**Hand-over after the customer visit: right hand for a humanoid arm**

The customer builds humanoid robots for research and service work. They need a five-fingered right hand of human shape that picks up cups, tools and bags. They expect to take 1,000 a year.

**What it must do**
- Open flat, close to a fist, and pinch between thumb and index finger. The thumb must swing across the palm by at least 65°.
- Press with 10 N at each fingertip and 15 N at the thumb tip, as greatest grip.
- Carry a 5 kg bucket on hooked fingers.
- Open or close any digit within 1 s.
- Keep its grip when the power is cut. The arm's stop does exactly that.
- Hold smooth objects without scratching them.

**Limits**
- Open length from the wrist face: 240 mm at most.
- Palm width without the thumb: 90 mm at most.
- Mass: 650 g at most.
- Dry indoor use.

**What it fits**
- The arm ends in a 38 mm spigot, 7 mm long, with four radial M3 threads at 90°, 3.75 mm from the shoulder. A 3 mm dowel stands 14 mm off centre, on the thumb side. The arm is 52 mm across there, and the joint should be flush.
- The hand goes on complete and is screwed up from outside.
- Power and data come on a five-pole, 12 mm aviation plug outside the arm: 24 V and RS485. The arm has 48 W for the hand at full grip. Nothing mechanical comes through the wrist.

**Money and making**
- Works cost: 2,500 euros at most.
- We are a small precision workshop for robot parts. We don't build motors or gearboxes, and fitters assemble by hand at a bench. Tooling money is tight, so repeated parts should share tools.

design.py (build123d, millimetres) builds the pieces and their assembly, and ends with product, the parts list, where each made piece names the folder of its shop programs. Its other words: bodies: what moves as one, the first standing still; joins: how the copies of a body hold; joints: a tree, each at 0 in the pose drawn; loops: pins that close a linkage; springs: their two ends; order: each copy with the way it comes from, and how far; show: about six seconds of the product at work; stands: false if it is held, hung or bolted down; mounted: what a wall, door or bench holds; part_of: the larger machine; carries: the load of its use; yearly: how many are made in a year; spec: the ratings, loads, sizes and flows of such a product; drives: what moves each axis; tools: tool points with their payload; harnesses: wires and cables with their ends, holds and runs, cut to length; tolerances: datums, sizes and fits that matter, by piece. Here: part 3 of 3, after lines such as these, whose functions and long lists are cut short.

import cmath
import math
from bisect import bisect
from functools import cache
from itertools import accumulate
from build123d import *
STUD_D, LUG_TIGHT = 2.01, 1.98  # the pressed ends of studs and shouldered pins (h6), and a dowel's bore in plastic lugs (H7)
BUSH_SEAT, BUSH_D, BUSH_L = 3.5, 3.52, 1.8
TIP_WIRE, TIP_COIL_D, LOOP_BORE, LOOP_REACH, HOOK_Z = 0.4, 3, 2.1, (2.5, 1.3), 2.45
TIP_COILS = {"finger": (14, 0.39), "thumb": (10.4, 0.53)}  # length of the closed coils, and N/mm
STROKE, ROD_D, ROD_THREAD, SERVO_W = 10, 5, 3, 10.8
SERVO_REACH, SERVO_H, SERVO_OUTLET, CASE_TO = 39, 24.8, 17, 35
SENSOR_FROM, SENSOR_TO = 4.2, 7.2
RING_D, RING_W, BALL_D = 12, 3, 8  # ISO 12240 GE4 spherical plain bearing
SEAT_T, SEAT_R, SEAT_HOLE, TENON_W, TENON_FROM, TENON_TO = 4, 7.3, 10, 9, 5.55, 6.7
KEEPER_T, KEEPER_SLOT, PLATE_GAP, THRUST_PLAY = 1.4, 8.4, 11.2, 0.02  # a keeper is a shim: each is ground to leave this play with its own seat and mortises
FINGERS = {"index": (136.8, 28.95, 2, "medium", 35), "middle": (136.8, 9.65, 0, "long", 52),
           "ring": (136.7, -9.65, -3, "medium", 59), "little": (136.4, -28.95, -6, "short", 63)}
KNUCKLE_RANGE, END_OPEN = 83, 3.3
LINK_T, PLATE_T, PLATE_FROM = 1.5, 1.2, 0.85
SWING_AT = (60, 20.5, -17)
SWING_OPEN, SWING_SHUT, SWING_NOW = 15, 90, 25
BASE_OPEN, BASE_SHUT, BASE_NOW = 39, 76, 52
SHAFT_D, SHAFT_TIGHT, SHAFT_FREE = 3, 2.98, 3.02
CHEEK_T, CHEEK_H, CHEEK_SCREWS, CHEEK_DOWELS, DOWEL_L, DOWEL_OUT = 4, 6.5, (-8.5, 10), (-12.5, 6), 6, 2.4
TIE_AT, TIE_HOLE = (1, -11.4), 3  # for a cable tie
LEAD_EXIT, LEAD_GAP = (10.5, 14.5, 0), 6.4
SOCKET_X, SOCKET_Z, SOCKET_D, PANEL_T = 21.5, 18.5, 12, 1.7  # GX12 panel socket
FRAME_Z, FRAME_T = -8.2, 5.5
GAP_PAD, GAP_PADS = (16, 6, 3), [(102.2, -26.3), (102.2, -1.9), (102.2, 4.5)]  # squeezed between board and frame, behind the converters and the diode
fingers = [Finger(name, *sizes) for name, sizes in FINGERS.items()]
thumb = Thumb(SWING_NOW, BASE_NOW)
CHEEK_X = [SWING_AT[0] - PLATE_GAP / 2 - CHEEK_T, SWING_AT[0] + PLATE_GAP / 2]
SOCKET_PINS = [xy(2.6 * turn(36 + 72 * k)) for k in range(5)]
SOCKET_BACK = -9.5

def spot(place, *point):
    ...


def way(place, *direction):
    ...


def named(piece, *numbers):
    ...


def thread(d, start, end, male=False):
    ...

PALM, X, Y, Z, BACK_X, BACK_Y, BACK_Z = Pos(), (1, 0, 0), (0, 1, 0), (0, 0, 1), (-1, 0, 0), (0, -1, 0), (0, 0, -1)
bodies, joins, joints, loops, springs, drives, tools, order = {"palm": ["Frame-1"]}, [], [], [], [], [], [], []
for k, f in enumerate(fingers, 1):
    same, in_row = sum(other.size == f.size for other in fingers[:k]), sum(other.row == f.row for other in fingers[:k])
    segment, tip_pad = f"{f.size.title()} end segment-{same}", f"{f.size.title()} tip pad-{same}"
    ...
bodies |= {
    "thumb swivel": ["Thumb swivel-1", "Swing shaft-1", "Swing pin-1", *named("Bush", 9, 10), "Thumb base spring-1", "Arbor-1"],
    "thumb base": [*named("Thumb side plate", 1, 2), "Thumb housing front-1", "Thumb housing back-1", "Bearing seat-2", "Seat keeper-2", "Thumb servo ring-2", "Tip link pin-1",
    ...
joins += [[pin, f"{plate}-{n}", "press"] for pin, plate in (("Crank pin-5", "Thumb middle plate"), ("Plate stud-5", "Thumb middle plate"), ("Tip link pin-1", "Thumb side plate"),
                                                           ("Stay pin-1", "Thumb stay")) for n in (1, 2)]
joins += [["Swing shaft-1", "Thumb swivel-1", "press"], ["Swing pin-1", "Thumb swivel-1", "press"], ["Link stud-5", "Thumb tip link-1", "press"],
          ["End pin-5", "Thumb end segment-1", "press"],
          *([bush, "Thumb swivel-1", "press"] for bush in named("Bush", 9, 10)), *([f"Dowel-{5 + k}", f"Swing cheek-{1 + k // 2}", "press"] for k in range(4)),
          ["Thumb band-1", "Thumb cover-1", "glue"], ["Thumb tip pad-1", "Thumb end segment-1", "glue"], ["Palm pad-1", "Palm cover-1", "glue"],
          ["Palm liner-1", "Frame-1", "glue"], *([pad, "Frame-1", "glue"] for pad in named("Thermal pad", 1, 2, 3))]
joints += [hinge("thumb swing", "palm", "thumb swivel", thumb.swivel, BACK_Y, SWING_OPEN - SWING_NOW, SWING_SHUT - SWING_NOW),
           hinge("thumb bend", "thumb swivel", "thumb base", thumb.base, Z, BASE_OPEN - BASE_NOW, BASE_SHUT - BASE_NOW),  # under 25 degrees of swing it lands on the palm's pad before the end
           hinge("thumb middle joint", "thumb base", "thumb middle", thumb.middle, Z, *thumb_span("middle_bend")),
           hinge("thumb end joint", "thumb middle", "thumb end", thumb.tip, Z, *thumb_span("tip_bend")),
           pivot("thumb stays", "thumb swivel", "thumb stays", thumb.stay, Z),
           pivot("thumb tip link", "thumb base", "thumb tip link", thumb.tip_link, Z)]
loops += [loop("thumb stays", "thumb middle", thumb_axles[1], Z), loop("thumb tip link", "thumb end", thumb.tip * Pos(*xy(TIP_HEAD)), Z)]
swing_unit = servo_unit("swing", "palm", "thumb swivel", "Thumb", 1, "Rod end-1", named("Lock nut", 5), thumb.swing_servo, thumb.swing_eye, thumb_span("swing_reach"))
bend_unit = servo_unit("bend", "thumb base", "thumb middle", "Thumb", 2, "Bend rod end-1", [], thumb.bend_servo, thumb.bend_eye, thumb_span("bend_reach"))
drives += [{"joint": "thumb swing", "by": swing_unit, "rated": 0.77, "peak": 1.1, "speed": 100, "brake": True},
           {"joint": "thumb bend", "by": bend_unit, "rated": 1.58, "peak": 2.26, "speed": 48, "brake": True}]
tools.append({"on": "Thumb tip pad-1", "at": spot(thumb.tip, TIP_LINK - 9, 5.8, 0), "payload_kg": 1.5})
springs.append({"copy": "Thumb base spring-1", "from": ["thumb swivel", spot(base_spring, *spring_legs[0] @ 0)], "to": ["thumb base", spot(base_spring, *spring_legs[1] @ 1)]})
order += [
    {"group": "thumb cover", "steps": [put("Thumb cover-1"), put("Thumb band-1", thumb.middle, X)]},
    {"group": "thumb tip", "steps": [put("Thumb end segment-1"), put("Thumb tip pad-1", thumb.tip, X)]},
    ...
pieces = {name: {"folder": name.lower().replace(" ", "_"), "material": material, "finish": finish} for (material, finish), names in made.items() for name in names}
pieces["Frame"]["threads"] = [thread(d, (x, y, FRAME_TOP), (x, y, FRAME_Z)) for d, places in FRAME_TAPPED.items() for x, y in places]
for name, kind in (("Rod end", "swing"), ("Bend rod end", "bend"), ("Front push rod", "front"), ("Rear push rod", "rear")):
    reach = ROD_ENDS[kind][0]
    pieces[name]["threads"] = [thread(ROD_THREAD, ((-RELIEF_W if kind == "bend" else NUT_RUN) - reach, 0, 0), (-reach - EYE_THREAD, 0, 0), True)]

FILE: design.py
for name in (*FINGERS, "thumb tip"):  # the fingers share one spring, drawn as far as each stretches it
    coils, rate = TIP_COILS["finger" if name in FINGERS else "thumb"]
    pieces[f"{name.capitalize()} spring"] = {"material": "stainless spring steel 301", "finish": "stainless steel", "grams": 0.3, "bought":
                                             f"extension spring {TIP_WIRE} x {TIP_COIL_D}, free length {coils + sum(LOOP_REACH) + LOOP_BORE:g} inside its loops, {rate} N/mm, initial tension 1.2 N"}
pieces["Thermal pad"] = {"bought": "thermal gap pad {} x {} x {}, 3 W/mK, 30 Shore 00, adhesive on one side".format(*GAP_PAD), "material": "silicone", "finish": "grey rubber", "grams": 0.8}
unit = f"linear servo actuator LASF10, 8 V, {STROKE} mm stroke, 105 N, 150 N at stall, with force sensor and spherical bearing"
for kind in ("Finger", "Thumb"):
    pieces[f"{kind} servo"] = {"bought": unit, "material": "aluminium", "finish": "aluminium", "grams": 28.5}
    pieces[f"{kind} servo rod"] = {"bought": unit, "material": "stainless steel", "finish": "stainless steel", "grams": 2, "threads": [thread(ROD_THREAD, (0, 0, 0), (-3, 0, 0))]}
    pieces[f"{kind} servo ring"] = {"bought": unit, "material": "steel", "finish": "steel", "grams": 1.5}
pieces["Socket"] = {"bought": "GX12 aviation socket, 5 pins, 5 A", "material": "brass", "finish": "chrome", "grams": 6, "threads": [thread(SOCKET_D, (0, 0, 0), (0, 0, -6.5), True)]}
pieces["Socket nut"] = {"bought": "GX12 panel nut M12x1", "material": "brass", "finish": "chrome", "grams": 1.5, "threads": [thread(SOCKET_D, (0, 0, 0), (0, 0, -2.5))]}
pieces |= {name: {"bought": f"hardened dowel pin ISO8734 {size}, martensitic stainless C1", "material": "hardened stainless steel 420", "finish": "stainless steel"} for name, size in {
    "Crank pin": "2x4", "Link pin": "2x8", "End pin": "2x8", "Swing pin": "2x10", "Swing shaft": "3x20"}.items()}
pieces |= {name: {"bought": size, "finish": "stainless steel"} for name, size in {
    "Dowel": "ISO2338 2x6", "Axle screw": "ISO7045 M1.6x3", "Housing screw": "ISO7045 M1.6x3", "Shell screw": "ISO7045 M1.6x6", "Block keeper screw": "ISO7045 M1.6x6",
    "Bar keeper screw": "ISO7045 M1.6x8", "Screw M2x6": "ISO7045 M2x6", "Cheek screw": "ISO4762 M2x12", "Bracket screw": "ISO4762 M3x8",
    "Base screw": "ISO4762 M3x10", "Wrist screw": "TAPPING 2.2x13", "Tie screw": "TAPPING 1.7x12", "Palm screw": "TAPPING 2x10", "Lock nut": "ISO4035 M3"}.items()}
pieces["Mount screw"] = {"bought": "ISO4762 M2x6 12.9", "finish": "blackened steel"}  # tightened to 0.6 N m: their clamping holds the finger servos' pull


def course(*points):
    return [spot(PALM, *point) for point in points]


def servo_lead(name, socket, case, run, wire="AWG28 PTFE", holds=None):
    """The four wires that a servo comes with, in their sleeve, cut to length and crimped into a JST PH plug."""
    cores = [("GND", "black", 0.9), (f"+8V_{socket}", "red", 0.9), ("SERVO_TX", "yellow", 0.01), ("SERVO_RX", "blue", 0.01)]
    return {"name": f"{name.capitalize()} lead", "after": "Screw M2x6-4", "holds": holds or {}, "runs": [{"via": ["servo", *run, "board"], "cover": "braid"}],
            "ends": {"servo": {"on": bodies[f"{name} servo"][0], "by": "lead", "at": spot(case, SENSOR_TO, 0, SERVO_OUTLET), "out": way(case, *BACK_X)},
                     "board": {"board": "Controller board-1", "ref": socket, "fitted_in_place": name != "swing", "keyed": "each servo answers to its own bus address, in any socket"}},
            "wires": [[net, f"servo.{k}", f"board.{k}", f"{wire} {colour}", amps] for k, (net, colour, amps) in enumerate(cores, 1)]}


def tied(cheek, x):
    return {"tie": f"Swing cheek-{cheek}", "at": spot(PALM, x, TIE_AT[0], TIE_AT[1] - 2.5), "along": way(PALM, *BACK_Y)}


# Rails: 24 V, 2 A at full grip and 4.5 A at a start, from the wrist socket to J7, fused at 4 A; three of 8 V, 4 A, each from its own converter
# to two servos, which take 2 A at a start and are each fused at 1.5 A; 3.3 V, 50 mA on the board. The fuses are slow.
# J1 to J6 carry 8 V and the serial bus to the little, ring, middle and index fingers, the thumb's bend and its swing. Each servo holds its
# own driver, position sensor and force sensor, and its screw locks itself. The hand has no stop input: the arm's stop cuts the 24 V.
# Each solder cup of the wrist socket takes one wire; the 24 V is spliced to two contacts of J7. A TVS array beside J7 guards the RS485 pair.
HOST_WIRES = [["GND", "socket.1", "board.1", "AWG22 PTFE black", 1], ["+24V", "socket.2", "splice.1", "AWG22 PTFE red", 2],
              ["+24V", "splice.1", "board.4", "AWG24 PTFE red", 1], ["+24V", "splice.1", "board.5", "AWG24 PTFE red", 1],
              ["RS485_A", "socket.3", "board.2", "AWG28 PTFE yellow", 0.05], ["RS485_B", "socket.4", "board.3", "AWG28 PTFE green", 0.05],
              ["GND", "socket.5", "board.6", "AWG22 PTFE black", 1]]
harnesses = [
    servo_lead("little", "J1", fingers[3].case, [46, *course((78, -8.6, -5.5), (73.5, -8.6, -10), (73.5, -10, -19), (77.5, -13.5, -25))]),
    servo_lead("ring", "J2", fingers[2].case, [77, *course((42, -23.5, 0), (42, -24, -8), (45, -25, -17), (52, -26.5, -22), (61, -27, -21), (68, -23, -25), (76, -20.6, -27.5))]),
    servo_lead("middle", "J3", fingers[1].case, [42, *course((43, 25.5, 0.5), (42, 24, -6), (42.5, 19, -11), (45, 8, -13)), "cheek", 72,
                                                 *course((48, -16, -16), (52, -23, -20), (61, -23.8, -19.5), (68, -20, -22), (71, -14, -27), (77, -9.5, -27.5))],
               holds={"cheek": tied(1, CHEEK_X[0] - 1.3)}),
    servo_lead("index", "J4", fingers[0].case, [51, *course((78, 12, -5.5), (74.5, 10.5, -10), (74.5, 5, -13), (74.5, 0, -20), (77.5, -2.5, -26))]),
    # From the servo's own grommet to a tie on the cheek, one free loop of fine-stranded wires takes up the servo's rocking and both axes
    servo_lead("bend", "J5", thumb.bend_servo, [56, spot(thumb.base, *LEAD_EXIT), *course((83, 20, -17), (82, 12, -16.5), (74, 7, -16)), "cheek", 37,
                                                *course((71, -6, -19), (72, -2, -27), (77, 2.6, -27))],
               "AWG28 silicone", {"cheek": tied(2, CHEEK_X[1] + CHEEK_T + 1.3)}),
    servo_lead("swing", "J6", thumb.swing_servo, [33, *course((63, -25, -27.5), (70, -24.5, -29.5), (78, -25.5, -27))]),
    {"name": "Host", "after": "@wrist cover", "wires": HOST_WIRES,
     "holds": {"frame": {"by": "tape", "on": "Frame-1", "at": spot(PALM, 34, 0, FRAME_Z - 1.6), "along": way(PALM, *X)}},
     "ends": {"socket": {"on": "Socket-1", "by": "solder", "at": spot(PALM, SOCKET_X, 0, SOCKET_Z + SOCKET_BACK), "out": way(PALM, *BACK_Z),
                         "pins": {str(k): spot(PALM, SOCKET_X + x, y, SOCKET_Z + SOCKET_BACK) for k, (x, y) in enumerate(SOCKET_PINS, 1)}},
              "splice": {"by": "splice", "at": spot(PALM, 43, -13, -20), "along": way(PALM, 0.4, -0.9, -0.15)},
              "board": {"board": "Controller board-1", "ref": "J7"}},
     "runs": [{"via": ["socket", 32, *course((21.5, 0, -3), (26, 0, -10.5)), "frame", 22, *course((40, -3, -15)), "splice", 51,
                       *course((51, -23, -25), (58, -30, -25), (66, -30, -27), (71, -27, -27)), "board"], "cover": "twisted"}]}]

# Held closer than the general tolerance: the turned press fits, the stack of seat and keeper that fills a mortise, and the faces that set the swivel's end play
SEAT_LAND = (SEAT_HOLE + RING_D) / 4
tolerances = {
    "Plate stud": {"features": [{"at": [STUD_D / 2, 0, side * (PLATE_FROM + PLATE_T / 2)], "size": "h6"} for side in (1, -1)]},
    "Link stud": {"features": [{"at": [STUD_D / 2, 0, 0], "size": "h6"}]},
    "Bush": {"features": [{"at": [BUSH_D / 2, 0, BUSH_L / 2], "size": "h6"}]},
    "Swing cheek": {"features": [{"at": [SWING_AT[1] + SHAFT_D, SWING_AT[2], z], "place": 0.02} for z in (0, CHEEK_T)]},
    "Bearing seat": {"features": [{"at": [0, SEAT_LAND, RING_W / 2 - SEAT_T], "place": 0.02}]},
    "Seat keeper": {"features": [{"at": [0, SEAT_LAND, KEEPER_T], "place": 0.01}]}}

product = {
    "name": "Five-finger robot hand", "yearly": 1000,
    "pieces": pieces, "bodies": bodies, "joins": joins, "joints": joints, "loops": loops, "springs": springs,
    "drives": drives, "tools": tools, "harnesses": harnesses, "order": order, "stands": False, "mounted": ["Wrist base-1"], "part_of": "humanoid robot arm",
    "tolerances": tolerances,
    "spec": {"grams": 540, "volts": 24, "watts": 48,
             "loads": [{"on": tool["on"], "newtons": round(10 * tool["payload_kg"]), "at": tool["at"], "way": push}
                       for tool, push in zip(tools, [*(way(f.end, *Z) for f in fingers), way(thumb.tip, *BACK_Y)])]},
    "carries": [{"on": named("Finger pad", 1, 2, 3, 4), "newtons": 50, "way": way(fingers[1].first, *Z)}],  # a bucket of 5 kg
    "show": [
        {"move": {**{f.name: -f.bend for f in fingers}, "thumb swing": SWING_OPEN - SWING_NOW, "thumb bend": BASE_OPEN - BASE_NOW}, "seconds": 1},
        {"move": {"thumb swing": 80 - SWING_NOW}, "seconds": 0.8},
        {"move": {"index": 46.3 - fingers[0].bend, "thumb bend": 54 - BASE_NOW}, "seconds": 0.8},
        {"move": {"index": -fingers[0].bend, "thumb swing": SWING_SHUT - SWING_NOW, "thumb bend": BASE_OPEN - BASE_NOW}, "seconds": 0.6},
        {"move": {"thumb swing": 0}, "seconds": 0.7},
        {"move": {f.name: KNUCKLE_RANGE - f.bend for f in fingers}, "seconds": 0.8},
        {"move": {"thumb bend": 11}, "seconds": 0.7},
        {"move": {**{f.name: 0 for f in fingers}, "thumb swing": 0, "thumb bend": 0}, "seconds": 0.8}]}
